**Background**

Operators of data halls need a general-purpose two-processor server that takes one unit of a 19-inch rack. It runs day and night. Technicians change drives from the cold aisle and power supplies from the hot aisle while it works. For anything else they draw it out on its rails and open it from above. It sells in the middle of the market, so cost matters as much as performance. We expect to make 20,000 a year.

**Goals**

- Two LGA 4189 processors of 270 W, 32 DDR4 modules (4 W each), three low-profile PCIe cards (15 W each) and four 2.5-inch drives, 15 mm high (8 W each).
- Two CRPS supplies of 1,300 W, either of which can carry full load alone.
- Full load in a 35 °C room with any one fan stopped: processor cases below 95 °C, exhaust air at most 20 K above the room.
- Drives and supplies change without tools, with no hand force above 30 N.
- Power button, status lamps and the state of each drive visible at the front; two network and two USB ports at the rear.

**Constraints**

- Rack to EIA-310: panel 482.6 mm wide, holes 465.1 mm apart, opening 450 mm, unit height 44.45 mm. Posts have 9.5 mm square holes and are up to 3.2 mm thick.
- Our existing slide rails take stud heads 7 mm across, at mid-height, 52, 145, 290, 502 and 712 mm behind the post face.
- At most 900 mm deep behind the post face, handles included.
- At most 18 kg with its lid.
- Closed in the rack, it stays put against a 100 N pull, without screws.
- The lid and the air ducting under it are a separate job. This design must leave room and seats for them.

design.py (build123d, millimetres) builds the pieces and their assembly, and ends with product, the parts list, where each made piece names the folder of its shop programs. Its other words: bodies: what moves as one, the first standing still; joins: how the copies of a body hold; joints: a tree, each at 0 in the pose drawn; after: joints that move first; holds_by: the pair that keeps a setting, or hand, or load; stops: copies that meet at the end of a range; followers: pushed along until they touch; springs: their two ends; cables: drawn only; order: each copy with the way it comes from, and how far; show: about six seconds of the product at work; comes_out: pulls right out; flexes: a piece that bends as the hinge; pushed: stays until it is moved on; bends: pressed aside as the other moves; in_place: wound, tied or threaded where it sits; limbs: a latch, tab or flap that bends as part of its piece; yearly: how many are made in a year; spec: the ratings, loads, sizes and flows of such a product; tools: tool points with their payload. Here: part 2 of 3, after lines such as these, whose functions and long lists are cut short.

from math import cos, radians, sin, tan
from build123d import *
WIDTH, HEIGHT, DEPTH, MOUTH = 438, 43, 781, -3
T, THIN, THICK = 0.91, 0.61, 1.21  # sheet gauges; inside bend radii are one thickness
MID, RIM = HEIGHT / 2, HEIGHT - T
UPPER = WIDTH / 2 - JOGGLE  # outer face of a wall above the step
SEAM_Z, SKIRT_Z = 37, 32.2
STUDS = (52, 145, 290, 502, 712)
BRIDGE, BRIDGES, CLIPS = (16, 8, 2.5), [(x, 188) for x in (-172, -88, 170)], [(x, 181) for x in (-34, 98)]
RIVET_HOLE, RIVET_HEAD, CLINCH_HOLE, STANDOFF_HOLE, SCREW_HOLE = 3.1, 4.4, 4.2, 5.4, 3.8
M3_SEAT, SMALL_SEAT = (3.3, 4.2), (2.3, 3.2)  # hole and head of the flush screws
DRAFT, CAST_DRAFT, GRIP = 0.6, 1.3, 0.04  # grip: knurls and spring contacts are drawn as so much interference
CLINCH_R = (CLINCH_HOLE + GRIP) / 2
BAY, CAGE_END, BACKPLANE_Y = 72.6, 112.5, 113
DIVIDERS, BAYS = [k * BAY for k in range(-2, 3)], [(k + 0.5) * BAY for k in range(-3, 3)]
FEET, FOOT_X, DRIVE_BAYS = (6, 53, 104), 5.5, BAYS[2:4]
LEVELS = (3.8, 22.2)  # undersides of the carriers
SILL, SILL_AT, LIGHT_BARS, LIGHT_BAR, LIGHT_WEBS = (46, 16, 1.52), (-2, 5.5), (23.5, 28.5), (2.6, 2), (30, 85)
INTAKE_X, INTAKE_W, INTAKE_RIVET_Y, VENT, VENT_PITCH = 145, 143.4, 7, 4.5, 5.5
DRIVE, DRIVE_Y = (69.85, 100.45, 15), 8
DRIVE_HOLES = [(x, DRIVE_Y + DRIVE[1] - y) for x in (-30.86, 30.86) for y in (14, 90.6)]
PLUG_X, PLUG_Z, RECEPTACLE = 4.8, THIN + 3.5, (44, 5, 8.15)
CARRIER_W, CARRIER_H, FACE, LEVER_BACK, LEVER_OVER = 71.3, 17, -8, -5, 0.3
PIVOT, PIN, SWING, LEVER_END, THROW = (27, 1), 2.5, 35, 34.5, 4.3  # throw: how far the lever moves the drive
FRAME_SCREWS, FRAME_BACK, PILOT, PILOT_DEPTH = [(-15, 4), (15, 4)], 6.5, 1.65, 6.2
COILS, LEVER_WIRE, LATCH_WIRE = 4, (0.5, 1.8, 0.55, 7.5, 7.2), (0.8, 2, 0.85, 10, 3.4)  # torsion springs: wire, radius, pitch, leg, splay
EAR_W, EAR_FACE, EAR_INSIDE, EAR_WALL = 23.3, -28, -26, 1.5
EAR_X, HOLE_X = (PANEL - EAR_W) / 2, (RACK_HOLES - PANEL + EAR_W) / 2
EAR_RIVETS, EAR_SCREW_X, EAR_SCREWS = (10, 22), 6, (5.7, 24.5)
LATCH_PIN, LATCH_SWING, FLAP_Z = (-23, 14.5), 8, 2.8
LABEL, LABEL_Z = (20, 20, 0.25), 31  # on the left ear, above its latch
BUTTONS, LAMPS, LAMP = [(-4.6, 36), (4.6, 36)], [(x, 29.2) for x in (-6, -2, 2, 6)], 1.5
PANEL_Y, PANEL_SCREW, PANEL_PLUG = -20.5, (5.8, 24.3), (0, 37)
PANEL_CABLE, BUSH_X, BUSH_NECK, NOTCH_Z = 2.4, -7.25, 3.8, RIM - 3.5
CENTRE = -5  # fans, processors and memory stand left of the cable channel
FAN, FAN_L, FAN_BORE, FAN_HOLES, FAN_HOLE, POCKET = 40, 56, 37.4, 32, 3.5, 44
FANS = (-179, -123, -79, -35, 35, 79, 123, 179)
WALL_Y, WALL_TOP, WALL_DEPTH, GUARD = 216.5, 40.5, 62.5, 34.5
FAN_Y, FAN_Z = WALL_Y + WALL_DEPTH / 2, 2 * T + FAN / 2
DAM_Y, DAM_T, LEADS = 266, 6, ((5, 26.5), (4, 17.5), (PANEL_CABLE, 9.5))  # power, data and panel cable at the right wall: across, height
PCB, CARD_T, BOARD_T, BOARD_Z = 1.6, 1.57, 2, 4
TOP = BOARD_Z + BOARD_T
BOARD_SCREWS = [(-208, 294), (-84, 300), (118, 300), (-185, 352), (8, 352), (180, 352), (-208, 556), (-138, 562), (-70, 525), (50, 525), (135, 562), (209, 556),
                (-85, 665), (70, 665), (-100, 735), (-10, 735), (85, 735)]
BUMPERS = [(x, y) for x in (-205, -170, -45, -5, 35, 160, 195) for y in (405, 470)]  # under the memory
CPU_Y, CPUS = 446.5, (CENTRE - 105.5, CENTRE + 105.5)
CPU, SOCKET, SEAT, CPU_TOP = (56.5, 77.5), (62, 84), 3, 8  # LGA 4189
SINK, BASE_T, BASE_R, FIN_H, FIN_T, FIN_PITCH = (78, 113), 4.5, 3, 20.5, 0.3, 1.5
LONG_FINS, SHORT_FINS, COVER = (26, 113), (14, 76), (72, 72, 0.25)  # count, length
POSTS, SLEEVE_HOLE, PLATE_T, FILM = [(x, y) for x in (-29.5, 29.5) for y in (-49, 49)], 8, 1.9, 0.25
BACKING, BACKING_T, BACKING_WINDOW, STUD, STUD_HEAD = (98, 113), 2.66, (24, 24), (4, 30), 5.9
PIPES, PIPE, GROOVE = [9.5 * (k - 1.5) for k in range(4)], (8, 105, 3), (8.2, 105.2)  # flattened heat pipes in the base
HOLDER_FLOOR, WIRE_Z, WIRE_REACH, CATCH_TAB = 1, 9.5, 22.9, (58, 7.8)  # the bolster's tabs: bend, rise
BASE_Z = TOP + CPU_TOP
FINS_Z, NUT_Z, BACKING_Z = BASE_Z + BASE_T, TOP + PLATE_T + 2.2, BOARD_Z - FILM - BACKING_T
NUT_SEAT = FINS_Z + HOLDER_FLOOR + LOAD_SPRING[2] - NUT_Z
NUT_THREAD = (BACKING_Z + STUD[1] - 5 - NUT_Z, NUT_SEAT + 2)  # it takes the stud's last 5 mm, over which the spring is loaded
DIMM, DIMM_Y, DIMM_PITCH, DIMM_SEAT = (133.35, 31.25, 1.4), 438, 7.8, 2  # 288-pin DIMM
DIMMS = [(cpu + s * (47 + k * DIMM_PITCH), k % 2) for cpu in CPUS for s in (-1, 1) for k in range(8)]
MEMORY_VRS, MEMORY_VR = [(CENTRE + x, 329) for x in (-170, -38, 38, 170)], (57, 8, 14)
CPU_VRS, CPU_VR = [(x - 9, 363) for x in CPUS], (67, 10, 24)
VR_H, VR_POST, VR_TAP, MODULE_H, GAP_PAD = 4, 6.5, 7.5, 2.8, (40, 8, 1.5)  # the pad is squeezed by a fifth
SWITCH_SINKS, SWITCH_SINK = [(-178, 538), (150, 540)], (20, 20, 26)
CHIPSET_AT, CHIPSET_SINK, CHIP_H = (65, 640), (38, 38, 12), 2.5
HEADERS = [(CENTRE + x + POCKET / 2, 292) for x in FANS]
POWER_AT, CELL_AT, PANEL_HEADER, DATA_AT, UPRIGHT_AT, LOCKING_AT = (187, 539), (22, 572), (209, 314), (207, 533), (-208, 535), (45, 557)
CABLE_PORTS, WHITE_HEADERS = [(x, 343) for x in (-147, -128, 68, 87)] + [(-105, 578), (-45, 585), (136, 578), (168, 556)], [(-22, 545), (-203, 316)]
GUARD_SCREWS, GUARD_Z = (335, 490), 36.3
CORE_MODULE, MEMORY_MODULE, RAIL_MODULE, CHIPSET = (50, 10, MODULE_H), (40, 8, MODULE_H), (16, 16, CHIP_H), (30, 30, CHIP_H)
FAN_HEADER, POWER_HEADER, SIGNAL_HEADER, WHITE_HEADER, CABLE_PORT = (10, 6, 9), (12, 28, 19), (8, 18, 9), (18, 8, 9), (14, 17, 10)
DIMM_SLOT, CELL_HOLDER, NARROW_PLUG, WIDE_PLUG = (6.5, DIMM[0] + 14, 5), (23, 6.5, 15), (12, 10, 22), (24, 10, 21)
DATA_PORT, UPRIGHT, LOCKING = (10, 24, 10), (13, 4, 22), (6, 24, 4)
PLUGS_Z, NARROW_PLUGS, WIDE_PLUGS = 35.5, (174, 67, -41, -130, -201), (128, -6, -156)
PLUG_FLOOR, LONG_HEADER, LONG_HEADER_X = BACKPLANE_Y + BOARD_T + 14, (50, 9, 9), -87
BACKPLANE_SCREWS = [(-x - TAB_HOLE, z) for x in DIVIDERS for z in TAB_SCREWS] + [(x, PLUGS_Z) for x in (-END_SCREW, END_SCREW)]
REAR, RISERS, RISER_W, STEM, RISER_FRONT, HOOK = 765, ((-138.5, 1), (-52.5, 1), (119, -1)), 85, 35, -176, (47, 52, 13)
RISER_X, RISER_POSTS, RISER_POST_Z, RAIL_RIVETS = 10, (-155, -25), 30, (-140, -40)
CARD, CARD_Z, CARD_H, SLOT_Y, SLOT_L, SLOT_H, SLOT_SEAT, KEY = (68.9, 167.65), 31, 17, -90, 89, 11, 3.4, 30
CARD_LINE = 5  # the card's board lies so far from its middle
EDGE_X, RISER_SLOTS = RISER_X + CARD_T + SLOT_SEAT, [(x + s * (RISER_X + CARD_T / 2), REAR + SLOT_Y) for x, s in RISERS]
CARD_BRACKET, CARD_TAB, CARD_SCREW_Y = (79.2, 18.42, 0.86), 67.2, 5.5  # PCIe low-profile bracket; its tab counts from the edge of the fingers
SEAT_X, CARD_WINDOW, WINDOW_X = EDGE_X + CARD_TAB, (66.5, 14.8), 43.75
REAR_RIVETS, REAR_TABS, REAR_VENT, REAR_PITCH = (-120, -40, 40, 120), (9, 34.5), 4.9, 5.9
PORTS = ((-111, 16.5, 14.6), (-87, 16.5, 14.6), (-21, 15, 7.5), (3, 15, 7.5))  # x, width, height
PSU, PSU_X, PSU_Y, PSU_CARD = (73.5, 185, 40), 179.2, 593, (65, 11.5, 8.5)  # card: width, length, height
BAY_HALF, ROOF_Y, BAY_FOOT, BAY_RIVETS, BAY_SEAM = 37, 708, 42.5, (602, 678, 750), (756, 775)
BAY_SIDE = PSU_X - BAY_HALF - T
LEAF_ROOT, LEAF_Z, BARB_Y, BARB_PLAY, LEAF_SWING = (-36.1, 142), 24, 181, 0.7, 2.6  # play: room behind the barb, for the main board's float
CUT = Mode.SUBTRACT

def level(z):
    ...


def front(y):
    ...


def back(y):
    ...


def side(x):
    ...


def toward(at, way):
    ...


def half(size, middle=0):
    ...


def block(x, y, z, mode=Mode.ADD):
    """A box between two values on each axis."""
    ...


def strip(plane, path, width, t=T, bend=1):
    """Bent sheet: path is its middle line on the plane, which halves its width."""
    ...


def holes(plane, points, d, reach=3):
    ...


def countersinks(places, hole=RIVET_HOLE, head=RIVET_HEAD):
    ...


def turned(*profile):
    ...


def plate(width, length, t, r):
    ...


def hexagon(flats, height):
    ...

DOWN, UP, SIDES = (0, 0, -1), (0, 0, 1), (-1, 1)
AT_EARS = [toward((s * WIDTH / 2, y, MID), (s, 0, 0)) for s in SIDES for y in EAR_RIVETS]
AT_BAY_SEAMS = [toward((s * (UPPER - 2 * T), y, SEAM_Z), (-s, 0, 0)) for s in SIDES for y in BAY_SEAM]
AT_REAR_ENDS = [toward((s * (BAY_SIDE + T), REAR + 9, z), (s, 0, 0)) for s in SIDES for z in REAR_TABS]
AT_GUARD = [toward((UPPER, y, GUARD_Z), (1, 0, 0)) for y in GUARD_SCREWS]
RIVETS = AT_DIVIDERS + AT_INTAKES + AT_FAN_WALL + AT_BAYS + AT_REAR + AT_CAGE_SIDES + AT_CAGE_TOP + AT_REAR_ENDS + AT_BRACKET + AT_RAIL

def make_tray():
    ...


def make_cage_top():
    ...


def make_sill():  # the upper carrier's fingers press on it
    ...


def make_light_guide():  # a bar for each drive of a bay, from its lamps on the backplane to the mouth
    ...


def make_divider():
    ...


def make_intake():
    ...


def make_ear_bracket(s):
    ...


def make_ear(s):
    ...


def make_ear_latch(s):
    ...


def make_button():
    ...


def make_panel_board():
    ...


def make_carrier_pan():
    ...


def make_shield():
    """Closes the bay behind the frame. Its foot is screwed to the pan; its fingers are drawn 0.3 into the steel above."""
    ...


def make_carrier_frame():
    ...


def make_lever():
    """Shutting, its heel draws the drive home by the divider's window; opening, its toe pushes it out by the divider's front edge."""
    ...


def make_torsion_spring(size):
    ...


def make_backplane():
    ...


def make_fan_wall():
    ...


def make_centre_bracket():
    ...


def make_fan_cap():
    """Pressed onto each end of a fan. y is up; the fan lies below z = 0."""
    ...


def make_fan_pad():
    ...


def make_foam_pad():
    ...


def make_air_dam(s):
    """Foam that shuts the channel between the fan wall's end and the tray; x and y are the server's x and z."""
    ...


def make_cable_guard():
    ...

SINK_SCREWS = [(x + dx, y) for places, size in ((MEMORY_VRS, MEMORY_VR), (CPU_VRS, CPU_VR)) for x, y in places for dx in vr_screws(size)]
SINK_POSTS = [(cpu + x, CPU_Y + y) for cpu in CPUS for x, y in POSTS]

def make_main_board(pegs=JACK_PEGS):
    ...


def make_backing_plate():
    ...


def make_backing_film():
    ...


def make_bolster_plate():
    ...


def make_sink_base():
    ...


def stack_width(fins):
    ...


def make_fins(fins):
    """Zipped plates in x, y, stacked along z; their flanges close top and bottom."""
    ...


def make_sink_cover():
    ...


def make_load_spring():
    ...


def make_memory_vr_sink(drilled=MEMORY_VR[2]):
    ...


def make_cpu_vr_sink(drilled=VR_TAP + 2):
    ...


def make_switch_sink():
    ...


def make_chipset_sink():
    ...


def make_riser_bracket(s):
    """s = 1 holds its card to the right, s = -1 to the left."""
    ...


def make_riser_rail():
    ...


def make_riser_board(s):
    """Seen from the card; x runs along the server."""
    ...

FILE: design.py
def make_rear_wall():
    (hook_x, hook_w, hook_y), z, edge, end = HOOK, RIM - 1.5 * T, BAY_SIDE - 3, BAY_SIDE - T / 2
    openings = [(x, TOP + h / 2 - 0.2, w, h) for x, w, h in PORTS]
    for x, s in RISERS:  # a card's window, and the slot that its tab drops into
        openings += [(x + s * WINDOW_X, CARD_Z, *CARD_WINDOW), (x + s * (SEAT_X + CARD_BRACKET[2] / 2), CARD_Z, 2, CARD_BRACKET[1] + 1)]
    vents = [((i + 0.5) * REAR_PITCH, (j - 2.5) * REAR_PITCH + MID - T / 2) for i in range(-23, 23) for j in range(6)]
    with BuildPart() as wall:
        strip(Plane.YZ, [(13, 1.5 * T), (T / 2, 1.5 * T), (T / 2, z), (24, z)], 2 * edge)
        block(half(2 * BAY_SIDE - 0.4), (0, T), (REAR_TABS[0] + 5, REAR_TABS[1] - 5))
        holes(Plane.XY, [(x, 7) for x in REAR_RIVETS], RIVET_HOLE)
        for s in SIDES:  # riveted to the supply bays
            for height in REAR_TABS:
                strip(level(height), [(s * (edge - 0.5), T / 2), (s * end, T / 2), (s * end, 14)], 7.5)
        holes(Plane.YZ, [(9, height) for height in REAR_TABS], RIVET_HOLE, WIDTH)
        for x, s in RISERS:
            block(half(hook_w + 0.6, x + s * hook_x), (hook_y - 1.6, hook_y + 0.8), half(2, z), CUT)
            block(half(9.2, x + s * (SEAT_X - 0.4)), (-1, hook_y - 1.6), (z - 1.6, HEIGHT), CUT)
        with BuildSketch(Plane.XZ):
            for x, height, w, h in openings:
                with Locations((x, height)):
                    Rectangle(w, h)
            with Locations(*[(u, v) for u, v in vents if all(max(abs(u - x) - w / 2, abs(v - height) - h / 2) > REAR_VENT / 2 + 1 for x, height, w, h in openings)]):
                Rectangle(REAR_VENT, REAR_VENT)
        extrude(amount=-T, mode=CUT)
    return wall.part


def make_supply_bay(s):
    """CRPS bay: s = 1 is the right one. y counts from the supply's front."""
    wall, z, floor = BAY_HALF + T / 2, RIM - T / 2, 1.5 * T
    roof, end, foot = ROOF_Y - PSU_Y, DEPTH - PSU_Y, REAR - PSU_Y - 2
    with BuildPart() as bay:
        block(half(T, -s * wall), (-1, end), (4, RIM - 3))
        strip(front(foot / 2), [(-s * (BAY_FOOT + 5), floor), (-s * wall, floor), (-s * wall, 5)], foot)
        strip(front((roof + end) / 2), [(-s * wall, 30), (-s * wall, z), (s * wall, z), (s * wall, 4)], end - roof)
        block((-7, wall + 1), (end - 31, end), (RIM - 2.2, HEIGHT), CUT)  # clears the supply's fan
        block(half(2, -wall), (BARB_Y - 9, BARB_Y + BARB_PLAY), half(10, T + LEAF_Z), CUT)  # latch seat
        block(half(2, -s * wall), (-2, 1.5), (24, HEIGHT), CUT)  # end stop, which meets the fingers of a supply that is upside down
        strip(level(31.5), [(-s * wall, 2), (-s * wall, -1), (-s * (wall - 8.5), -1)], 12)
        holes(Plane.XY, [(-s * BAY_FOOT, y - PSU_Y) for y in BAY_RIVETS], RIVET_HOLE)
        holes(level(RIM), [(-2, 138)], 3)
        countersinks([toward((s * BAY_HALF, y - PSU_Y, SEAM_Z), (-s, 0, 0)) for y in BAY_SEAM])
        countersinks([Pos(-s * PSU_X, -PSU_Y) * at for at in AT_REAR_ENDS if s * at.position.X > 0])
    return bay.part


# Bought parts

def make_rivet(grip):
    return turned((0, 0), (RIVET_HEAD / 2, 0), (1.5, -0.7), (1.5, -grip), (2.25, -grip), (2, -grip - 0.6), (1, -grip - 0.6), (1, -1.2), (0, -1.2))


def make_flush_rivet():
    return turned((0, 0), (RIVET_HEAD / 2, 0), (1.5, -0.7), (1.5, 0.7 - 2 * T), (RIVET_HEAD / 2, -2 * T), (1, -2 * T), (1, -1.2), (0, -1.2))


def make_flush_screw(d, length, hole, head):
    sunk = (head - hole) / 2
    return turned((0, 0), (head / 2, 0), (hole / 2, -sunk), (d / 2, -sunk), (d / 2, 0.3 - length), (d / 2 - 0.3, -length), (0, -length))


def make_pan_screw(d, length, head, height):
    with BuildPart() as screw:
        add(turned((0, height), (0.3 * head, height), (head / 2, 0.45 * height), (head / 2, 0), (d / 2, 0), (d / 2, 0.4 - length), (d / 2 - 0.35, -length), (0, -length)))
        with Locations((0, 0, height)), PolarLocations(0, 2, 0, 180):
            Box(head / 2, 0.6, height, mode=CUT)
    return screw.part


def make_pin(d, length):
    return turned((0, 0), (d / 2, 0), (d / 2, length), (0, length))


def make_standoff(hole, length):
    return turned((1.5, 0), ((hole + GRIP) / 2, 0), ((hole + GRIP) / 2, length), (1.5, length))


def make_socket_stud():
    r, length = STUD[0] / 2, STUD[1]
    return turned((0, 0), (STUD_HEAD / 2, 0), (r + GRIP / 2, (STUD_HEAD - GRIP) / 2 - r), (r + GRIP / 2, BACKING_T), (r, BACKING_T), (r, length), (0, length))


def make_bumper():
    return turned((0, 0), (0, -3), (4.2, -3), (5, 0))


def make_label():
    return plate(*LABEL, 1)


def make_edge_trim():
    with BuildPart() as trim:
        block(half(T + 1.2), (1.5, 13.8), (-2.2, 0.5))
        block(half(T), (0, 15), (-3, 0), CUT)
    return trim.part


def make_cable_clip():
    with BuildPart() as clip:
        block(half(10), half(20), (0, 1))
        strip(Plane.YZ, [(9, 1), (9, 7), (-5, 7), (-8, 3)], 6, 1)
    return clip.part


def make_clinch_nut():
    return turned((1.5, 0), (CLINCH_R, 0), (CLINCH_R, T), (2.75, T), (2.75, T + 2.8), (1.5, T + 2.8))


def make_cable_bush():
    bore, neck, flange, end = PANEL_CABLE / 2, (BUSH_NECK + GRIP) / 2, 2.5, THICK + 1
    return turned((bore, -1), (flange, -1), (flange, 0), (neck, 0), (neck, THICK), (flange, THICK), (flange, end), (bore, end))


def make_rail_stud():
    return turned((0, 0), (CLINCH_R, 0), (CLINCH_R, 2.5), (3.5, 2.5), (3.5, 3.2), (3, 3.6), (0, 3.6))


def make_thin_nut():
    with BuildPart() as nut:
        add(hexagon(7, 2.2))
        holes(Plane.XY, [(0, 0)], 4)
    return nut.part


def make_sink_nut():
    """Its sleeve stops on the bolster's nut."""
    seat, (start, end) = NUT_SEAT, NUT_THREAD
    with BuildPart() as nut:
        add(turned((2.15, 0), (3.3, 0), (3.3, 0.8), (2.9, 0.8), (2.9, 1.6), (3.3, 1.6), (3.3, seat), (5.4, seat), (5.4, seat + 1.2), (4.5, seat + 2), (4.5, seat + 6.5),
                   (0, seat + 6.5), (0, end), (2, end), (2, start), (2.15, start)))
        with BuildSketch(level(seat + 6.5)):
            RegularPolygon(2.8, 6)
        extrude(amount=-3, mode=CUT)
    return nut.part


def make_snap_ring():  # keeps the nut in its holder
    with BuildPart() as ring:
        with Locations((0, 0, 1.2)):
            Torus(3.3, 0.4)
    return ring.part


def make_nut_holder():
    spigot = (SLEEVE_HOLE + GRIP) / 2
    with BuildPart() as holder:
        add(turned((3.4, -1.5), (spigot, -1.5), (spigot, 0), (7, 0), (7, WIRE_Z + 1.8), (5.6, WIRE_Z + 1.8), (5.6, HOLDER_FLOOR), (3.4, HOLDER_FLOOR)))
        for x in half(14):
            holes(side(x), [(0, WIRE_Z)], 1.2, 1.2)
    return holder.part


def make_tilt_wire():
    """A loop on two pivots: its upper end is the handle, its lower end the hook."""
    with BuildPart() as wire:
        with BuildLine():
            FilletPolyline((0, 0, 12), (8.2, 0, 12), (8.2, 0, -WIRE_REACH), (-8.2, 0, -WIRE_REACH), (-8.2, 0, 12), (-0.5, 0, 12), radius=1)
        with BuildSketch(Plane((0, 0, 12), z_dir=(1, 0, 0))):
            Circle(0.6)
        sweep()
        with Locations(*[side(x) for x in half(14)]):
            Cylinder(0.55, 2.3)
    return wire.part


def make_heat_pipe():
    with BuildPart() as pipe:
        with BuildSketch():
            SlotOverall(PIPE[1], PIPE[0], 90)
        extrude(amount=PIPE[2])
    return pipe.part


def make_socket():
    with BuildPart() as socket:
        add(plate(*SOCKET, SEAT + 1.5, 1))
        block(half(CPU[0] + 0.2), half(CPU[1] + 0.2), (SEAT, 9), CUT)
    return socket.part


def make_processor():
    with BuildPart() as cpu:
        block(half(CPU[0]), half(CPU[1]), (0, 2))
        add(plate(CPU[0] - 5, CPU[1] - 7, CPU_TOP - SEAT, 3))
    return cpu.part


def make_memory_slot():
    with BuildPart() as slot:
        add(make_connector(*DIMM_SLOT))
        block(half(DIMM[2] - GRIP), half(DIMM[0] + 0.2), (DIMM_SEAT, 9), CUT)
    return slot.part


def make_ejector():
    with BuildPart() as ejector:
        with BuildSketch(Plane.YZ):
            Polygon((0, 0), (4.5, 0), (4.5, 11), (7.5, 14), (7.5, 15.5), (0, 15.5), align=None)
        extrude(amount=2.9, both=True)
    return ejector.part


def make_memory(clips):
    length, height, t = DIMM
    with BuildPart() as module:
        block(half(t), half(length), (0, height))
        block(half(4.2), half(length - 8), (5, height - 1))
        for y in clips:
            block(half(5.4), half(10, y), (height - 10, height + 0.3))
    return module.part


def make_connector(width, length, height, mouth=None):
    """A housing on z = 0 with a pocket for its plug or card: width, length, floor."""
    with BuildPart() as housing:
        block(half(width), half(length), (0, height))
        if mouth:
            block(half(mouth[0]), half(mouth[1]), (mouth[2], height), CUT)
    return housing.part


def make_locking_connector():
    width, length, height = LOCKING
    with BuildPart() as connector:
        add(make_connector(*LOCKING))
        with BuildSketch(Plane.YZ):
            Polygon((length / 2 - 4, height), (length / 2, height), (length / 2, 33), (length / 2 - 6, 31), (-length / 2 - 3, 15), (-length / 2 - 2, 13), (length / 2 - 4, 28), align=None)
        extrude(amount=2, both=True)
    return connector.part


def make_card_slot():  # PCIe x16
    with BuildPart() as slot:
        add(make_connector(7.5, SLOT_L, SLOT_H, (CARD_T - GRIP, SLOT_L - 3.8, SLOT_SEAT)))
        block(half(3), half(1.7, KEY), (0, SLOT_H - 1))
    return slot.part

def make_receptacle():
    width, height, length = RECEPTACLE
    with BuildPart() as receptacle:
        block(half(width), half(height), (0, length))
        chamfer(receptacle.edges().group_by(Axis.Z)[-1], 1.2)
    return receptacle.part


def make_drive():
    width, length, height = DRIVE
    with BuildPart() as drive:
        block(half(width), (DRIVE_Y, DRIVE_Y + length), (THIN, THIN + height))
        fillet(drive.edges().filter_by(Axis.Y), 0.8)
        block(half(RECEPTACLE[0] + 0.6, PLUG_X), (BACKPLANE_Y - RECEPTACLE[2], BACKPLANE_Y), half(RECEPTACLE[1] + 0.6, PLUG_Z), CUT)
        holes(Plane.XY, DRIVE_HOLES, 3, 5)
    return drive.part


def make_fan_frame():
    with BuildPart() as frame:
        block(half(FAN), half(FAN), half(FAN_L))
        with Locations((0, 0, -13.5), (0, 0, 13.5)), GridLocations(FAN, FAN, 2, 2):
            Cylinder(8, 21, mode=CUT)
        holes(Plane.XY, [(x, y) for x in half(FAN_HOLES) for y in half(FAN_HOLES)], FAN_HOLE, FAN_L)
        holes(Plane.XY, [(0, 0)], FAN_BORE, FAN_L)
        with Locations((0, 0, -14)):
            Cylinder(10, 26)
            with PolarLocations(14.3, 5):
                Box(9.6, 1, 16, rotation=(20, 0, 0))
    return frame.part


def make_fan_rotor():
    with BuildPart() as rotor:
        with Locations((0, 0, 13)):
            Cylinder(10, 27)
            with PolarLocations(13, 5):
                Box(9, 1, 20, rotation=(-40, 0, 0))
            Cylinder(FAN_BORE / 2 - 0.5, 27, mode=Mode.INTERSECT)
    return rotor.part


def make_switch_body():
    with BuildPart() as body:
        block(half(6), half(6), (0, 3.5))
        holes(level(3.5), [(0, 0)], 3.7, 1.05)
    return body.part


def make_cell_holder():
    with BuildPart() as holder:
        add(make_connector(*CELL_HOLDER))
        with Locations(front(0) * Pos(0, 12.15)):
            Cylinder(10.15, 3.2, mode=CUT)
    return holder.part

def make_card():
    """Low-profile PCIe card, cooled through its finned shroud and vented bracket; x counts from the edge of its fingers."""
    (width, length), (long, wide, t), start = CARD, CARD_BRACKET, SLOT_H - SLOT_SEAT + 0.6
    with BuildPart() as card:
        block((start, width), (-2 - length, -8), half(CARD_H))
        with Locations(((start + width) / 2, 0, 1.8)), GridLocations(4.1, 0, 14, 1):
            Box(3, 3 * length, 10.5, mode=CUT)
        block((start, CARD_TAB - 3), (-8, -1), half(CARD_T, -CARD_LINE))
        block((0, 9), half(SLOT_L - 4, SLOT_Y), half(CARD_T, -CARD_LINE))
        block((0, 8), half(1.9, SLOT_Y + KEY), half(CARD_T, -CARD_LINE), CUT)
        block((CARD_TAB - long + 7, CARD_TAB), (-1, t - 1), half(wide))  # PCIe bracket, with its toe and its screw tab
        block((CARD_TAB - long, 0), (-1, t - 1), half(10.2))
        with Locations(Plane.XZ * Pos(WINDOW_X - EDGE_X, 0)), GridLocations(3.9, 3.8, 17, 4):
            Box(3, 3, 2, mode=CUT)
        block((CARD_TAB, CARD_TAB + t), (-1, 10.4), half(wide))
        holes(side(CARD_TAB), [(CARD_SCREW_Y, 0)], 3.5)
    return card.part


def make_supply():
    width, length, height = PSU
    with BuildPart() as supply:
        block(half(width), (0, length), (0, height))
        fillet(supply.edges().filter_by(Axis.Y), 1)
        with Locations((0, 0, 26.5)), Locations(*[(10 * i, 0, 8.3 * j) for i in range(-3, 4) for j in range(-1, 2)]):
            Box(8.8, 16, 7.1, mode=CUT)
        block((-4.5, width / 2 - 1.5), (length - 28, length), (1, height), CUT)
        block((-width, -32), (LEAF_ROOT[1], length), half(9, LEAF_Z), CUT)
        block(half(24.25, -18.5), (length - 17, length), half(16.3, 10.5), CUT)  # C14 inlet
        for x, z in ((-25.5, 8.5), (-11.5, 8.5), (-18.5, 12.5)):
            block(half(2, x), (length - 17, length - (2 if z > 10 else 5)), half(4, z))
        holes(level(height), [(-24, 25), (-24, 45), (21, 26)], 3.5, 1)
    return supply.part


def make_supply_board():
    """The gold fingers that stand out of the supply."""
    width, length, z = PSU_CARD
    with BuildPart() as board:
        block(half(width), (-length, 0), (z, z + CARD_T))
    return board.part


def make_supply_handle():
    with BuildPart() as handle:
        strip(level(22), [(x, PSU[1] + y) for x, y in ((-29, 0), (-29, 20), (-7, 20), (-7, 0))], 4, 2)
    return handle.part


def make_supply_fan():
    with BuildPart() as fan:
        block((-4.5, PSU[0] / 2 - 1.5), (PSU[1] - 28, PSU[1]), (1, PSU[2]))
        holes(front(PSU[1]), [(15.4, 20.5)], 36, 10)
    return fan.part


def make_supply_latch():
    x, y = LEAF_ROOT
    with BuildPart() as latch:
        with BuildSketch(level(LEAF_Z)):
            Polygon((x - 0.3, y), (x + 0.3, y), (x + 0.3, 196), (x + 2, 196), (x + 2, 208), (x - 0.3, 208), (x - 0.3, BARB_Y), (x - 2.2, BARB_Y), (x - 0.3, BARB_Y - 7), align=None)
        extrude(amount=4, both=True)
    return latch.part


def make_supply_connector():
    width, length, height = PSU_CARD
    z = T + height + CARD_T / 2 - TOP
    with BuildPart() as connector:
        block(half(width + 5), (-length - 8, -3), (0, 2 * z))
        block(half(width + 0.4), (-length, 0), half(CARD_T + 0.2, z), CUT)
        with BuildSketch(front(-3)):
            with Locations((0, z)):
                Rectangle(width + 3.4, CARD_T + 3.2)
        extrude(amount=1.5, taper=45, mode=CUT)
    return connector.part


# Places
EARS = [Pos(s * EAR_X) for s in SIDES]
CARRIERS = [Pos(x, 0, z) for x in DRIVE_BAYS for z in LEVELS]
FAN_PLACES = [front(FAN_Y).location * Pos(CENTRE + x, FAN_Z) for x in FANS]
CAPS = [fan * Rot(0, turn, 0) * Pos(0, 0, FAN_L / 2) for fan in FAN_PLACES for turn in (0, 180)]
SOCKETS = [Pos(x, CPU_Y) for x in CPUS]
SUPPLIES = [Pos(s * PSU_X, PSU_Y, T) for s in SIDES]
RISER_PLACES = [Plane((x + s * RISER_X, REAR, 0), (0, s, 0), (s, 0, 0)).location for x, s in RISERS]
PANEL_PLACE, BACKPLANE = Pos(EAR_X) * front(PANEL_Y + PCB).location, back(BACKPLANE_Y).location
LEVER_SPRING = Pos(*PIVOT, 4.5)
LATCH_SPRINGS = [ear * Plane((x, *LATCH_PIN), (0, -1, 0), (1, 0, 0)).location for ear, x in zip(EARS, (4.9, -8.7))]
CARD_SEATS = [toward((x + s * SEAT_X, REAR + CARD_SCREW_Y, CARD_Z), (-s, 0, 0)) for x, s in RISERS]
ON_END = Plane((0, 0, FINS_Z), (0, 1, 0), (1, 0, 0)).location  # fins run along the air

if __name__ == "__main__":
    def copies(piece, places):
        return [place * piece for place in places]

    def on_board(points, z=0):
        return [Pos(x, y, TOP + z) for x, y in points]

    def slots(kind, z=0):
        return on_board([(x, DIMM_Y) for x, k in DIMMS if k == kind], z)

    def each(places, *inner):
        return [place * at for place in places for at in inner]

    screws = (on_board(BOARD_SCREWS) + [BACKPLANE * Pos(*p, BOARD_T) for p in BACKPLANE_SCREWS]
              + [at * Pos(s * y, RISER_POST_Z, CARD_T) for at, (x, s) in zip(RISER_PLACES, RISERS) for y in RISER_POSTS] + each(CARD_SEATS, toward((0, 0, -CARD_BRACKET[2]), DOWN)))
    posts = [Pos(x, y) for x, y in SINK_POSTS]
    switches = [PANEL_PLACE * Pos(*p, PCB) for p in BUTTONS]
    side_fins = stack_width(LONG_FINS) / 2 + 0.1
    assembly = Compound(children=[
        Pos() * make_tray(),  # Tray-1
        *copies(make_rail_stud(), [toward((s * (WIDTH / 2 - T), y, MID), (s, 0, 0)) for s in SIDES for y in STUDS]),  # Rail stud
        *copies(make_standoff(STANDOFF_HOLE, BOARD_Z), [Pos(x, y) for x, y in BOARD_SCREWS]),  # Board standoff
        *copies(make_bumper(), [toward((x, y, T), DOWN) for x, y in BUMPERS]),  # Bumper
        *copies(make_cable_clip(), [Pos(x, y, T) for x, y in CLIPS]),  # Cable clip
        Pos(UPPER - T / 2, 0, NOTCH_Z) * make_edge_trim(),  # Edge trim-1
        *copies(make_rivet(2 * T), RIVETS),  # Rivet
        *copies(make_rivet(T + THICK), AT_EARS),  # Ear rivet
        *copies(make_flush_rivet(), AT_BAY_SEAMS),  # Flush rivet
        *copies(make_divider(), [Pos(x) for x in DIVIDERS]),  # Divider
        *copies(make_clinch_nut(), [BACKPLANE * toward((*p, 0), DOWN) for p in BACKPLANE_SCREWS]
                + [toward((UPPER - T, y, GUARD_Z), (-1, 0, 0)) for y in GUARD_SCREWS] + CARD_SEATS),  # Clinch nut
        *copies(make_intake(), [Pos(s * INTAKE_X) for s in SIDES]),  # Intake
        Pos() * make_cage_top(),  # Cage top-1
        *copies(make_sill(), [Pos(x + SILL_AT[0], SILL_AT[1], RIM - SILL[2]) for x in DRIVE_BAYS]),  # Sill
        *copies(make_light_guide(), [Pos(x, 0, RIM) for x in DRIVE_BAYS]),  # Light guide
        EARS[0] * make_ear_bracket(-1),  # Left ear bracket-1
        EARS[1] * make_ear_bracket(1),  # Right ear bracket-1
        front(0).location * Pos(EAR_X + BUSH_X, SEAM_Z) * make_cable_bush(),  # Cable bush-1
        EARS[0] * make_ear(-1),  # Left ear-1
        EARS[1] * make_ear(1),  # Right ear-1
        EARS[0] * front(EAR_FACE).location * Pos(0, LABEL_Z) * make_label(),  # Label-1
        EARS[0] * make_ear_latch(-1),  # Left ear latch-1
        EARS[1] * make_ear_latch(1),  # Right ear latch-1
        *copies(make_pin(PIN + GRIP, 23), each(EARS, toward((-11.5, *LATCH_PIN), (1, 0, 0)))),  # Latch pin
        *copies(make_torsion_spring(LATCH_WIRE), LATCH_SPRINGS),  # Latch spring
        *copies(make_pin(LAMP + GRIP, 6.3), [EARS[1] * back(EAR_FACE).location * Pos(-x, z) for x, z in LAMPS]),  # Light pipe
        PANEL_PLACE * make_panel_board(),  # Panel board-1
        PANEL_PLACE * Pos(*PANEL_SCREW) * Rot(180) * make_pan_screw(2.2, 6.5, 4.2, 1.8),  # Panel screw-1
        *copies(make_switch_body(), switches),  # Switch
        *copies(make_pin(3.5, 4.3), each(switches, Pos(0, 0, 2.7))),  # Switch plunger
        *copies(make_button(), each(switches, Pos(0, 0, 4.1))),  # Button
        *copies(make_carrier_pan(), CARRIERS),  # Carrier pan
        *copies(make_carrier_frame(), CARRIERS),  # Carrier frame
        *copies(make_shield(), CARRIERS),  # Shield
        *copies(make_lever(), CARRIERS),  # Lever
        *copies(make_pin(PIN + GRIP, CARRIER_H), each(CARRIERS, Pos(*PIVOT))),  # Lever pin
        *copies(make_torsion_spring(LEVER_WIRE), each(CARRIERS, LEVER_SPRING)),  # Torsion spring
        *copies(make_drive(), CARRIERS),  # Drive
        *copies(make_flush_screw(3, 4, *M3_SEAT), each(CARRIERS, *[toward((*p, 0), DOWN) for p in DRIVE_HOLES]) + AT_GUARD),  # Flush screw
        *copies(make_flush_screw(2, 6, *SMALL_SEAT), each(CARRIERS, *[toward((*p, 0), DOWN) for p in FRAME_SCREWS])
                + [toward((s * (EAR_X - EAR_SCREW_X), 0, z), (0, 1, 0)) for s in SIDES for z in EAR_SCREWS]),  # Plastics screw
        BACKPLANE * make_backplane(),  # Backplane-1
        *copies(make_receptacle(), each(CARRIERS, front(BACKPLANE_Y).location * Pos(PLUG_X, PLUG_Z))),  # Drive connector
        *copies(make_connector(*NARROW_PLUG, (9, 7, 15)), [BACKPLANE * Pos(x, PLUGS_Z, BOARD_T) for x in NARROW_PLUGS]),  # Narrow connector
        *copies(make_connector(*WIDE_PLUG, (21, 7, 14)), [BACKPLANE * Pos(x, PLUGS_Z, BOARD_T) for x in WIDE_PLUGS]),  # Wide connector
        BACKPLANE * Pos(LONG_HEADER_X, PLUGS_Z, BOARD_T) * make_connector(*LONG_HEADER, (47, 6, 2.5)),  # Long header-1
        Pos(CENTRE, WALL_Y) * make_fan_wall(),  # Fan wall-1
        Pos(CENTRE, WALL_Y) * make_centre_bracket(),  # Centre bracket-1
        front(WALL_Y).location * Pos(CENTRE, 19) * make_foam_pad(),  # Foam pad-1
        front(DAM_Y).location * make_air_dam(-1),  # Left air dam-1
        front(DAM_Y).location * make_air_dam(1),  # Right air dam-1
        *copies(make_fan_frame(), FAN_PLACES),  # Fan
        *copies(make_fan_rotor(), FAN_PLACES),  # Fan rotor
        *copies(make_fan_cap(), CAPS),  # Fan cap
        *copies(make_fan_pad(), each(CAPS, Pos(0, FAN / 2 - 0.02, 5) * Rot(DRAFT - 90))),  # Fan pad
        Pos(0, 0, BOARD_Z) * make_main_board(),  # Main board-1
        *copies(make_pan_screw(3, 5, 5.6, 2.4), screws),  # Screw
        *copies(make_pan_screw(3, 8, 5.6, 2.4), [toward((x, y, BOARD_Z), DOWN) for x, y in SINK_SCREWS]),  # Sink screw
        *copies(make_backing_plate(), each(SOCKETS, Pos(0, 0, BACKING_Z))),  # Backing plate
        *copies(make_backing_film(), each(SOCKETS, Pos(0, 0, BOARD_Z - FILM))),  # Backing film
        *copies(make_socket_stud(), each(posts, Pos(0, 0, BACKING_Z))),  # Socket stud
        *copies(make_bolster_plate(), each(SOCKETS, Pos(0, 0, TOP))),  # Bolster plate
        *copies(make_thin_nut(), each(posts, Pos(0, 0, TOP + PLATE_T))),  # Bolster nut
        *copies(make_socket(), each(SOCKETS, Pos(0, 0, TOP))),  # Socket
        *copies(make_processor(), each(SOCKETS, Pos(0, 0, TOP + SEAT))),  # Processor
        *copies(make_sink_base(), each(SOCKETS, Pos(0, 0, BASE_Z))),  # Sink base
        *copies(make_heat_pipe(), each(SOCKETS, *[Pos(x, 0, FINS_Z - PIPE[2]) for x in PIPES])),  # Heat pipe
        *copies(make_fins(LONG_FINS), each(SOCKETS, Pos(-stack_width(LONG_FINS) / 2) * ON_END)),  # Long fins
        *copies(make_fins(SHORT_FINS), each(SOCKETS, Pos(side_fins) * ON_END, Rot(0, 0, 180) * Pos(side_fins) * ON_END)),  # Short fins
        *copies(make_sink_cover(), each(SOCKETS, Pos(0, 0, FINS_Z + FIN_H))),  # Sink cover
        *copies(make_nut_holder(), each(posts, Pos(0, 0, FINS_Z))),  # Nut holder
        *copies(make_load_spring(), each(posts, Pos(0, 0, FINS_Z + HOLDER_FLOOR))),  # Load spring
        *copies(make_sink_nut(), each(posts, Pos(0, 0, NUT_Z))),  # Sink nut
        *copies(make_snap_ring(), each(posts, Pos(0, 0, NUT_Z))),  # Snap ring
        *copies(make_tilt_wire(), [Pos(x, y, FINS_Z + WIRE_Z) * Rot(45 if y > CPU_Y else -45) for x, y in SINK_POSTS]),  # Anti-tilt wire
        *copies(make_memory_slot(), slots(0)),  # Black memory slot
        *copies(make_memory_slot(), slots(1)),  # Blue memory slot
        *copies(make_ejector(), each(slots(0, DIMM_SLOT[2]) + slots(1, DIMM_SLOT[2]), *[Rot(0, 0, turn) * Pos(0, DIMM[0] / 2 + 0.3) for turn in (0, 180)])),  # Ejector
        *copies(make_memory((-29, -13, 26, 57)), slots(0, DIMM_SEAT)),  # Clad memory module
        *copies(make_memory(()), slots(1, DIMM_SEAT)),  # Memory module

        *copies(make_connector(*MEMORY_MODULE), on_board(MEMORY_VRS)),  # Memory regulator
        *copies(make_memory_vr_sink(), on_board(MEMORY_VRS)),  # Memory regulator sink
        *copies(make_connector(*CORE_MODULE), on_board(CPU_VRS)),  # Core regulator
        *copies(make_cpu_vr_sink(), on_board(CPU_VRS)),  # Core regulator sink
        *copies(make_connector(*GAP_PAD), on_board(MEMORY_VRS + CPU_VRS, MODULE_H)),  # Gap pad
        *copies(make_connector(*RAIL_MODULE), on_board(SWITCH_SINKS)),  # Rail converter
        *copies(make_switch_sink(), on_board(SWITCH_SINKS, CHIP_H)),  # Converter sink
        *copies(make_connector(*CHIPSET), on_board([CHIPSET_AT])),  # Chipset
        *copies(make_chipset_sink(), on_board([CHIPSET_AT], CHIP_H)),  # Chipset sink
        *copies(make_connector(*FAN_HEADER), on_board(HEADERS)),  # Fan header

        *copies(make_connector(*POWER_HEADER), on_board([POWER_AT])),  # Power header
        *copies(make_connector(*SIGNAL_HEADER), on_board([PANEL_HEADER])),  # Signal header
        *copies(make_connector(*DATA_PORT), on_board([DATA_AT])),  # Data port
        *copies(make_connector(*UPRIGHT), on_board([UPRIGHT_AT])),  # Upright header
        *copies(make_locking_connector(), on_board([LOCKING_AT])),  # Locking connector
        *copies(make_connector(*WHITE_HEADER, (16, 6, 3)), on_board(WHITE_HEADERS)),  # White header
        *copies(make_connector(*CABLE_PORT), on_board(CABLE_PORTS)),  # Cable port
        *copies(make_cell_holder(), on_board([CELL_AT])),  # Cell holder
        Pos(CELL_AT[0], CELL_AT[1] + 1.6, TOP + 12) * Rot(90) * make_pin(20, 3.2),  # Coin cell-1
        *copies(make_supply_connector(), each(SUPPLIES, Pos(0, 0, TOP - T))),  # Supply connector
        *copies(make_card_slot(), on_board(RISER_SLOTS)),  # Riser slot
        Pos(UPPER - T) * make_cable_guard(),  # Cable guard-1
        *copies(make_riser_bracket(1), [Pos(x, REAR) for x, s in RISERS[:2]]),  # Riser bracket
        Pos(RISERS[2][0], REAR) * make_riser_bracket(-1),  # Right riser bracket-1
        Pos(RISERS[2][0], REAR) * make_riser_rail(),  # Riser rail-1
        *copies(make_standoff(CLINCH_HOLE, RISER_X), [toward((x, REAR + y, RISER_POST_Z), (s, 0, 0)) for x, s in RISERS for y in RISER_POSTS]),  # Riser standoff
        *copies(make_riser_board(1), RISER_PLACES[:2]),  # Riser board
        RISER_PLACES[2] * make_riser_board(-1),  # Right riser board-1
        *copies(make_card_slot(), [at * Pos(s * SLOT_Y, CARD_Z - s * CARD_LINE, CARD_T) * Rot(0, 0, -90 * s) for at, (x, s) in zip(RISER_PLACES, RISERS)]),  # Card slot
        *copies(make_card(), [Pos(x + s * EDGE_X, REAR, CARD_Z) * Rot(0, 90 - 90 * s, 0) for x, s in RISERS]),  # Card
        Pos(0, REAR) * make_rear_wall(),  # Rear wall-1
        Pos(-PSU_X, PSU_Y) * make_supply_bay(-1),  # Left supply bay-1
        Pos(PSU_X, PSU_Y) * make_supply_bay(1),  # Right supply bay-1
        *copies(make_supply(), SUPPLIES),  # Supply
        *copies(make_supply_board(), SUPPLIES),  # Supply board
        *copies(make_supply_handle(), SUPPLIES),  # Supply handle
        *copies(make_supply_fan(), SUPPLIES),  # Supply fan
        *copies(make_supply_latch(), SUPPLIES),  # Supply latch
    ])


def named(piece, last, first=1):
    return [f"{piece}-{k}" for k in range(first, last + 1)]


def share(piece, each, k):
    """The copies of a piece that belong to the k-th of several like units."""
    return named(piece, each * k, each * (k - 1) + 1)


def rivets(places):
    return [f"Rivet-{RIVETS.index(at) + 1}" for at in places]


def put(copies, way=UP, travel=50):
    return {"put": [copies] if isinstance(copies, str) else copies, "from": way, "travel": travel}


def riveting(places):
    ways = {tuple(round(c) for c in at.z_axis.direction) for at in places}
    return [put(rivets([at for at in places if at.z_axis.direction.dot(Vector(way)) > 0.5]), way, 6) for way in sorted(ways)]


def made(folder, material, finish, **more):
    return {"folder": folder, "material": material, "finish": finish, **more}


def steel(folder):
    return made(folder, "galvanised steel DX51D", "zinc steel")


def moulded(folder, colour="#2b2b2d", material="PC-ABS V0"):
    return made(folder, material, colour + " plastic")


def bought(name, finish, material, grams, **more):
    return {"bought": name, "finish": finish, "material": material, "grams": grams, **more}


def thread(male, d, pitch, start, end):
    return [{"male": male, "d": d, "pitch": pitch, "from": [0, 0, start], "to": [0, 0, end]}]


def cable(d, colour, *points):
    return {"d": d, "finish": colour + " rubber", "through": [["chassis", list(p[:3]), p[3]] for p in points]}


def spot(place, *point):
    return list((place * Pos(*point)).position)


FORE, AFT, LEFT, RIGHT = (0, -1, 0), (0, 1, 0), (-1, 0, 0), (1, 0, 0)
FAN_UNIT, SUPPLY_UNIT = "fan 40 x 56 12 V 20 W 32 CFM 1100 Pa", "CRPS power supply 100-240 V, 12 V 1300 W, with fan, fuse and latch"
SLOT_UNIT, SWITCH_UNIT = "DIMM socket, 288 contacts, with ejectors", "push button for a board, 6 square, 7 high, 3.5 N"
CARRIER_KS, FAN_KS, PAIR, SUPPLY_PARTS = range(1, 5), range(1, 9), (1, 2), ("Supply", "Supply board", "Supply handle", "Supply fan")
BRACKETS, RISER_BOARDS = named("Riser bracket", 2) + ["Right riser bracket-1"], named("Riser board", 2) + ["Right riser board-1"]
SLOTS, MODULES = named("Black memory slot", 16) + named("Blue memory slot", 16), named("Clad memory module", 16) + named("Memory module", 16)
HOUSINGS, EAR_BRACKETS, SUPPLY_BAYS = ["Left ear-1", "Right ear-1"], ["Left ear bracket-1", "Right ear bracket-1"], ["Left supply bay-1", "Right supply bay-1"]
LATCHES, DAMS = ["Left ear latch-1", "Right ear latch-1"], ["Left air dam-1", "Right air dam-1"]
SOLDERED = (named("Socket", 2) + named("Memory regulator", 4) + named("Core regulator", 2) + named("Rail converter", 2) + named("Fan header", 8) + named("White header", 2)
            + named("Cable port", 8) + named("Supply connector", 2) + named("Riser slot", 3)
            + ["Chipset-1", "Power header-1", "Signal header-1", "Data port-1", "Upright header-1", "Locking connector-1", "Cell holder-1"])
BACK_PLUGS = named("Narrow connector", 5) + named("Wide connector", 3) + ["Long header-1"]
SCREWS = named("Screw", 38)
BOARD_FIXING, BACKPLANE_FIXING, RISER_FIXING, CARD_FIXING = SCREWS[:17], SCREWS[17:29], SCREWS[29:35], SCREWS[35:]
NUT_SHEETS = [sheet for sheet in named("Divider", 5) + ["Cage top-1", "Cable guard-1"] for _ in PAIR] + BRACKETS
AT_DAM = [(WIDTH / 2 - T - d / 2 - 0.1, DAM_Y - DAM_T / 2, z, AFT) for d, z in LEADS]

product = {
    "name": "1U dual-socket rack server",
    "yearly": 20000,
    "pieces": {
        "Tray": steel("tray"), "Divider": steel("divider"), "Intake": steel("intake"), "Cage top": steel("cage_top"),
        "Left ear bracket": steel("left_ear_bracket"), "Right ear bracket": steel("right_ear_bracket"),
        "Fan wall": steel("fan_wall"), "Centre bracket": steel("centre_bracket"), "Cable guard": steel("cable_guard"), "Rear wall": steel("rear_wall"),
        "Riser bracket": steel("riser_bracket"), "Right riser bracket": steel("right_riser_bracket"), "Riser rail": steel("riser_rail"),
        "Left supply bay": steel("left_supply_bay"), "Right supply bay": steel("right_supply_bay"), "Carrier pan": steel("carrier_pan"), "Sill": steel("sill"),
        "Shield": made("shield", "stainless spring steel 301", "stainless steel", flexible=True), "Light guide": made("light_guide", "PC V0", "clear"),
        "Backing plate": made("backing_plate", "structural steel S355", "zinc steel"), "Bolster plate": made("bolster_plate", "stainless steel 430", "stainless steel"),
        "Left ear": moulded("left_ear"), "Right ear": moulded("right_ear"), "Button": moulded("button", "#6a6c70"),
        "Left ear latch": moulded("left_ear_latch", material="PBT-GF30 V0"), "Right ear latch": moulded("right_ear_latch", material="PBT-GF30 V0"),
        "Carrier frame": moulded("carrier_frame"), "Lever": moulded("lever", material="PBT-GF30 V0"), "Fan cap": moulded("fan_cap"),
        "Torsion spring": made("torsion_spring", "stainless spring steel 301", "stainless steel", flexible=True),
        "Latch spring": made("latch_spring", "stainless spring steel 301", "stainless steel", flexible=True),
        "Load spring": made("load_spring", "spring steel", "blackened steel"),
        "Fan pad": made("fan_pad", "rubber EPDM", "#22c08e rubber"), "Foam pad": made("foam_pad", "foam", "#38383a foam"),
        "Left air dam": made("left_air_dam", "foam", "#38383a foam"), "Right air dam": made("right_air_dam", "foam", "#38383a foam"),
        "Backing film": made("backing_film", "PET", "black plastic"), "Sink cover": made("sink_cover", "PET", "white plastic"),
        "Sink base": made("sink_base", "copper", "nickel"),
        "Long fins": made("long_fins", "aluminium 1050-H14", "nickel"), "Short fins": made("short_fins", "aluminium 1050-H14", "nickel"),
        "Memory regulator sink": made("memory_vr_sink", "aluminium A380", "black paint"), "Core regulator sink": made("cpu_vr_sink", "aluminium A380", "black paint"),
        "Converter sink": made("switch_sink", "aluminium 6063-T6", "black anodised"), "Chipset sink": made("chipset_sink", "aluminium 6063-T6", "black anodised"),
        "Main board": made("main_board", "FR4", "#1d3f33 paint"), "Backplane": made("backplane", "FR4", "#1d3f33 paint"), "Panel board": made("panel_board", "FR4", "green paint"),
        "Riser board": made("riser_board", "FR4", "#25551f paint"), "Right riser board": made("right_riser_board", "FR4", "#25551f paint"),
        "Rivet": bought("semi-tubular rivet 3 x 3.5, countersunk, steel, as set", "zinc steel", "zinc steel", 0.15, set=True),
        "Ear rivet": bought("semi-tubular rivet 3 x 4, countersunk, steel, as set", "zinc steel", "zinc steel", 0.17, set=True),
        "Flush rivet": bought("semi-tubular rivet 3 x 2.5, countersunk, steel, as set into a countersink", "zinc steel", "zinc steel", 0.12, set=True),
        "Rail stud": bought("self-clinching keyhole stud, knurled, head 7, for 0.9 sheet", "zinc steel", "zinc steel", 0.6),
        "Board standoff": bought("self-clinching standoff M3 x 4, body 5.4, knurled, for 0.9 sheet", "zinc steel", "zinc steel", 0.5, threads=thread(False, 3, 0.5, BOARD_Z, 0)),
        "Riser standoff": bought("self-clinching standoff M3 x 10, knurled, for 0.9 sheet", "zinc steel", "zinc steel", 0.55, threads=thread(False, 3, 0.5, RISER_X, 0)),
        "Clinch nut": bought("self-clinching nut M3, body 5.5 x 2.8, knurled, for 0.9 sheet", "zinc steel", "zinc steel", 0.4, threads=thread(False, 3, 0.5, 0, T + 2.8)),
        "Cable bush": bought("strain-relief grommet, moulded on the panel cable", "black rubber", "TPE", 0.05),
        "Edge trim": bought("grommet edging for 0.9 sheet, self-adhesive, 12 long", "black plastic", "PA6", 0.05),
        "Label": bought("self-adhesive polyester label 20 x 20, printed REMOVE SERVER BEFORE MOVING RACK", "#f2c21a plastic", "PET", 0.14),
        "Bumper": {"bought": "FOOT 10x3"}, "Cable clip": bought("self-adhesive cable clip 10 x 20", "clear", "PA6", 0.4),
        "Light pipe": bought("press-in light pipe 1.5 x 6.3, ribbed", "clear", "PC", 0.02),
        "Gap pad": bought("thermal gap pad 40 x 8 x 1.5, 6 W/mK, tacky on one side", "grey rubber", "silicone", 1.5),
        "Screw": {"bought": "ISO7045 M3x5"}, "Sink screw": {"bought": "ISO7045 M3x8"},  # bought with a locking patch
        "Panel screw": {"bought": "TAPPING 2.2x6.5"}, "Bolster nut": {"bought": "ISO4035 M4"},
        "Socket stud": bought("self-clinching stud M4 x 30, flush head 5.9, knurled", "zinc steel", "zinc steel", 2.6, threads=thread(True, 4, 0.7, BACKING_T + 1, STUD[1])),
        "Lever pin": bought("knurled pin 2.5 x 17", "stainless steel", "stainless steel", 0.65), "Latch pin": bought("knurled pin 2.5 x 23", "stainless steel", "stainless steel", 0.9),
        "Flush screw": bought("small-head countersunk screw M3 x 4, with locking patch", "zinc steel", "zinc steel", 0.2, threads=thread(True, 3, 0.5, -0.45, -4)),
        "Plastics screw": bought("small-head countersunk screw for plastics 2 x 6", "zinc steel", "zinc steel", 0.15, threads=thread(True, 2, -0.9, -0.45, -6)),
        "Sink nut": bought("captive heat sink nut M4, T30, for LGA 4189", "#f0eee2 plastic", "PEEK", 2, threads=thread(False, 4, 0.7, *NUT_THREAD)),
        "Nut holder": bought("holder for a heat sink nut, ribbed spigot 8, for LGA 4189", "#f0eee2 plastic", "PEEK", 1),
        "Anti-tilt wire": bought("anti-tilt wire clip 1.2, for LGA 4189", "blackened steel", "spring steel", 0.9, flexible=True),
        "Snap ring": bought("round-wire snap ring 0.8, for a shaft of 6.6", "blackened steel", "spring steel", 0.08, flexible=True),
        "Heat pipe": bought("sintered copper heat pipe 6 x 105, flattened to 8 x 3, 60 W", "copper", "copper", 9),
        "Switch": bought(SWITCH_UNIT, "black plastic", "PA6", 0.25), "Switch plunger": bought(SWITCH_UNIT, "grey plastic", "POM", 0.06),
        "Fan": bought(FAN_UNIT, "#303032 plastic", "PBT-GF30 V0", 75), "Fan rotor": bought(FAN_UNIT, "black plastic", "PBT-GF30 V0", 25),
        # The supplies' earth reaches the chassis by their cases and by the board's ground planes and screws; no wire is drawn
        "Supply": bought(SUPPLY_UNIT, "zinc steel", "zinc steel", 950), "Supply fan": bought(SUPPLY_UNIT, "#303032 plastic", "PBT-GF30 V0", 50),
        "Supply board": bought(SUPPLY_UNIT, "brass", "FR4", 3), "Supply handle": bought(SUPPLY_UNIT, "black plastic", "PA6", 3),
        "Supply latch": bought(SUPPLY_UNIT, "#22c08e plastic", "spring steel", 4, flexible=True),
        "Drive": bought("2.5 inch drive, 15 mm, 8 W", "dark grey paint", "aluminium", 170,
                        threads=[{"male": False, "d": 3, "pitch": 0.5, "from": [x, y, THIN], "to": [x, y, 5]} for x, y in DRIVE_HOLES]),
        "Card": bought("low-profile PCIe card, 15 W", "#474749 plastic", "FR4", 130),
        "Processor": bought("processor LGA 4189, 270 W", "nickel", "copper", 110),
        "Memory module": bought("DDR4 DIMM, 4 W", "#33682b paint", "FR4", 20), "Clad memory module": bought("DDR4 DIMM with clipped heat spreader, 4 W", "#3f7438 paint", "FR4", 32),
        "Black memory slot": bought(SLOT_UNIT, "black plastic", "LCP", 7), "Blue memory slot": bought(SLOT_UNIT, "#1f3480 plastic", "LCP", 7), "Ejector": bought(SLOT_UNIT, "#ecebd8 plastic", "PA6", 0.5),
        "Socket": bought("socket LGA 4189", "black plastic", "LCP", 30),
        "Core regulator": bought("regulator module 12 V to 1.8 V 160 A, 1 V and 0.85 V 8 A, loss 14 W", "dark grey plastic", "epoxy", 12),
        "Memory regulator": bought("regulator module 12 V to 1.2 V 40 A, 0.6 V and 2.5 V 3 A, loss 3 W", "dark grey plastic", "epoxy", 6),
        "Rail converter": bought("regulator module 12 V to 3.3 V or 1 V 20 A, loss 2.5 W", "black plastic", "epoxy", 3), "Chipset": bought("chipset, BGA 30 x 30, 12 W", "dark grey plastic", "epoxy", 6),
        "Fan header": bought("fan header, 4 pins", "black plastic", "PA6", 1), "Signal header": bought("signal header, latching", "black plastic", "LCP", 2),
        "Data port": bought("right-angle SAS cable connector, 4 lanes, with its plug", "#404043 plastic", "LCP", 4),
        "Upright header": bought("upright module header, 10 pins", "black plastic", "PA6", 1.5), "Locking connector": bought("module connector with locking lever", "black plastic", "LCP", 3),
        "Power header": bought("power header 2 x 6 with its plug", "#f1efdc plastic", "PA6", 8),
        "White header": bought("shrouded header, 6 pins", "#e9e8dc plastic", "PA6", 1), "Cable port": bought("NVMe cable connector, with dust cap", "#404043 plastic", "LCP", 3),
        "Narrow connector": bought("backplane cable connector, 12 wide", "#3a3a3c plastic", "LCP", 3), "Wide connector": bought("backplane cable connector, 24 wide", "#3a3a3c plastic", "LCP", 5),
        "Long header": bought("shrouded header 2 x 17", "#3a3a3c plastic", "PBT-GF30 V0", 5),
        # Of a drive's connector only power and the first port are wired
        "Drive connector": bought("SAS receptacle SFF-8639", "black plastic", "LCP", 3), "Supply connector": bought("CRPS card-edge connector 2 x 25", "#3a3a3c plastic", "PBT-GF30 V0", 18),
        "Riser slot": bought("riser card-edge connector", "black plastic", "LCP", 8), "Card slot": bought("PCIe x16 card-edge connector", "black plastic", "LCP", 8),
        "Cell holder": bought("upright battery holder for CR2032, with its spring contacts", "black plastic", "PA6", 1.5), "Coin cell": bought("lithium coin cell CR2032, 3 V", "stainless steel", "stainless steel", 3),
    },
    "bodies": {
        "chassis": [],
        **{f"carrier {k}": [f"{piece}-{k}" for piece in ("Carrier pan", "Carrier frame", "Shield", "Lever pin", "Drive", "Torsion spring")]
           + share("Flush screw", 4, k) + share("Plastics screw", 2, k) for k in CARRIER_KS},
        **{f"lever {k}": [f"Lever-{k}"] for k in CARRIER_KS},
        **{f"rotor {k}": [f"Fan rotor-{k}"] for k in FAN_KS},
        **{f"supply {k}": [f"{piece}-{k}" for piece in SUPPLY_PARTS] for k in PAIR},
        **{f"supply latch {k}": [f"Supply latch-{k}"] for k in PAIR},
        **{f"ear latch {k}": [LATCHES[k - 1]] for k in PAIR},
        **{f"button {k}": [f"Button-{k}", f"Switch plunger-{k}"] for k in PAIR},
    },
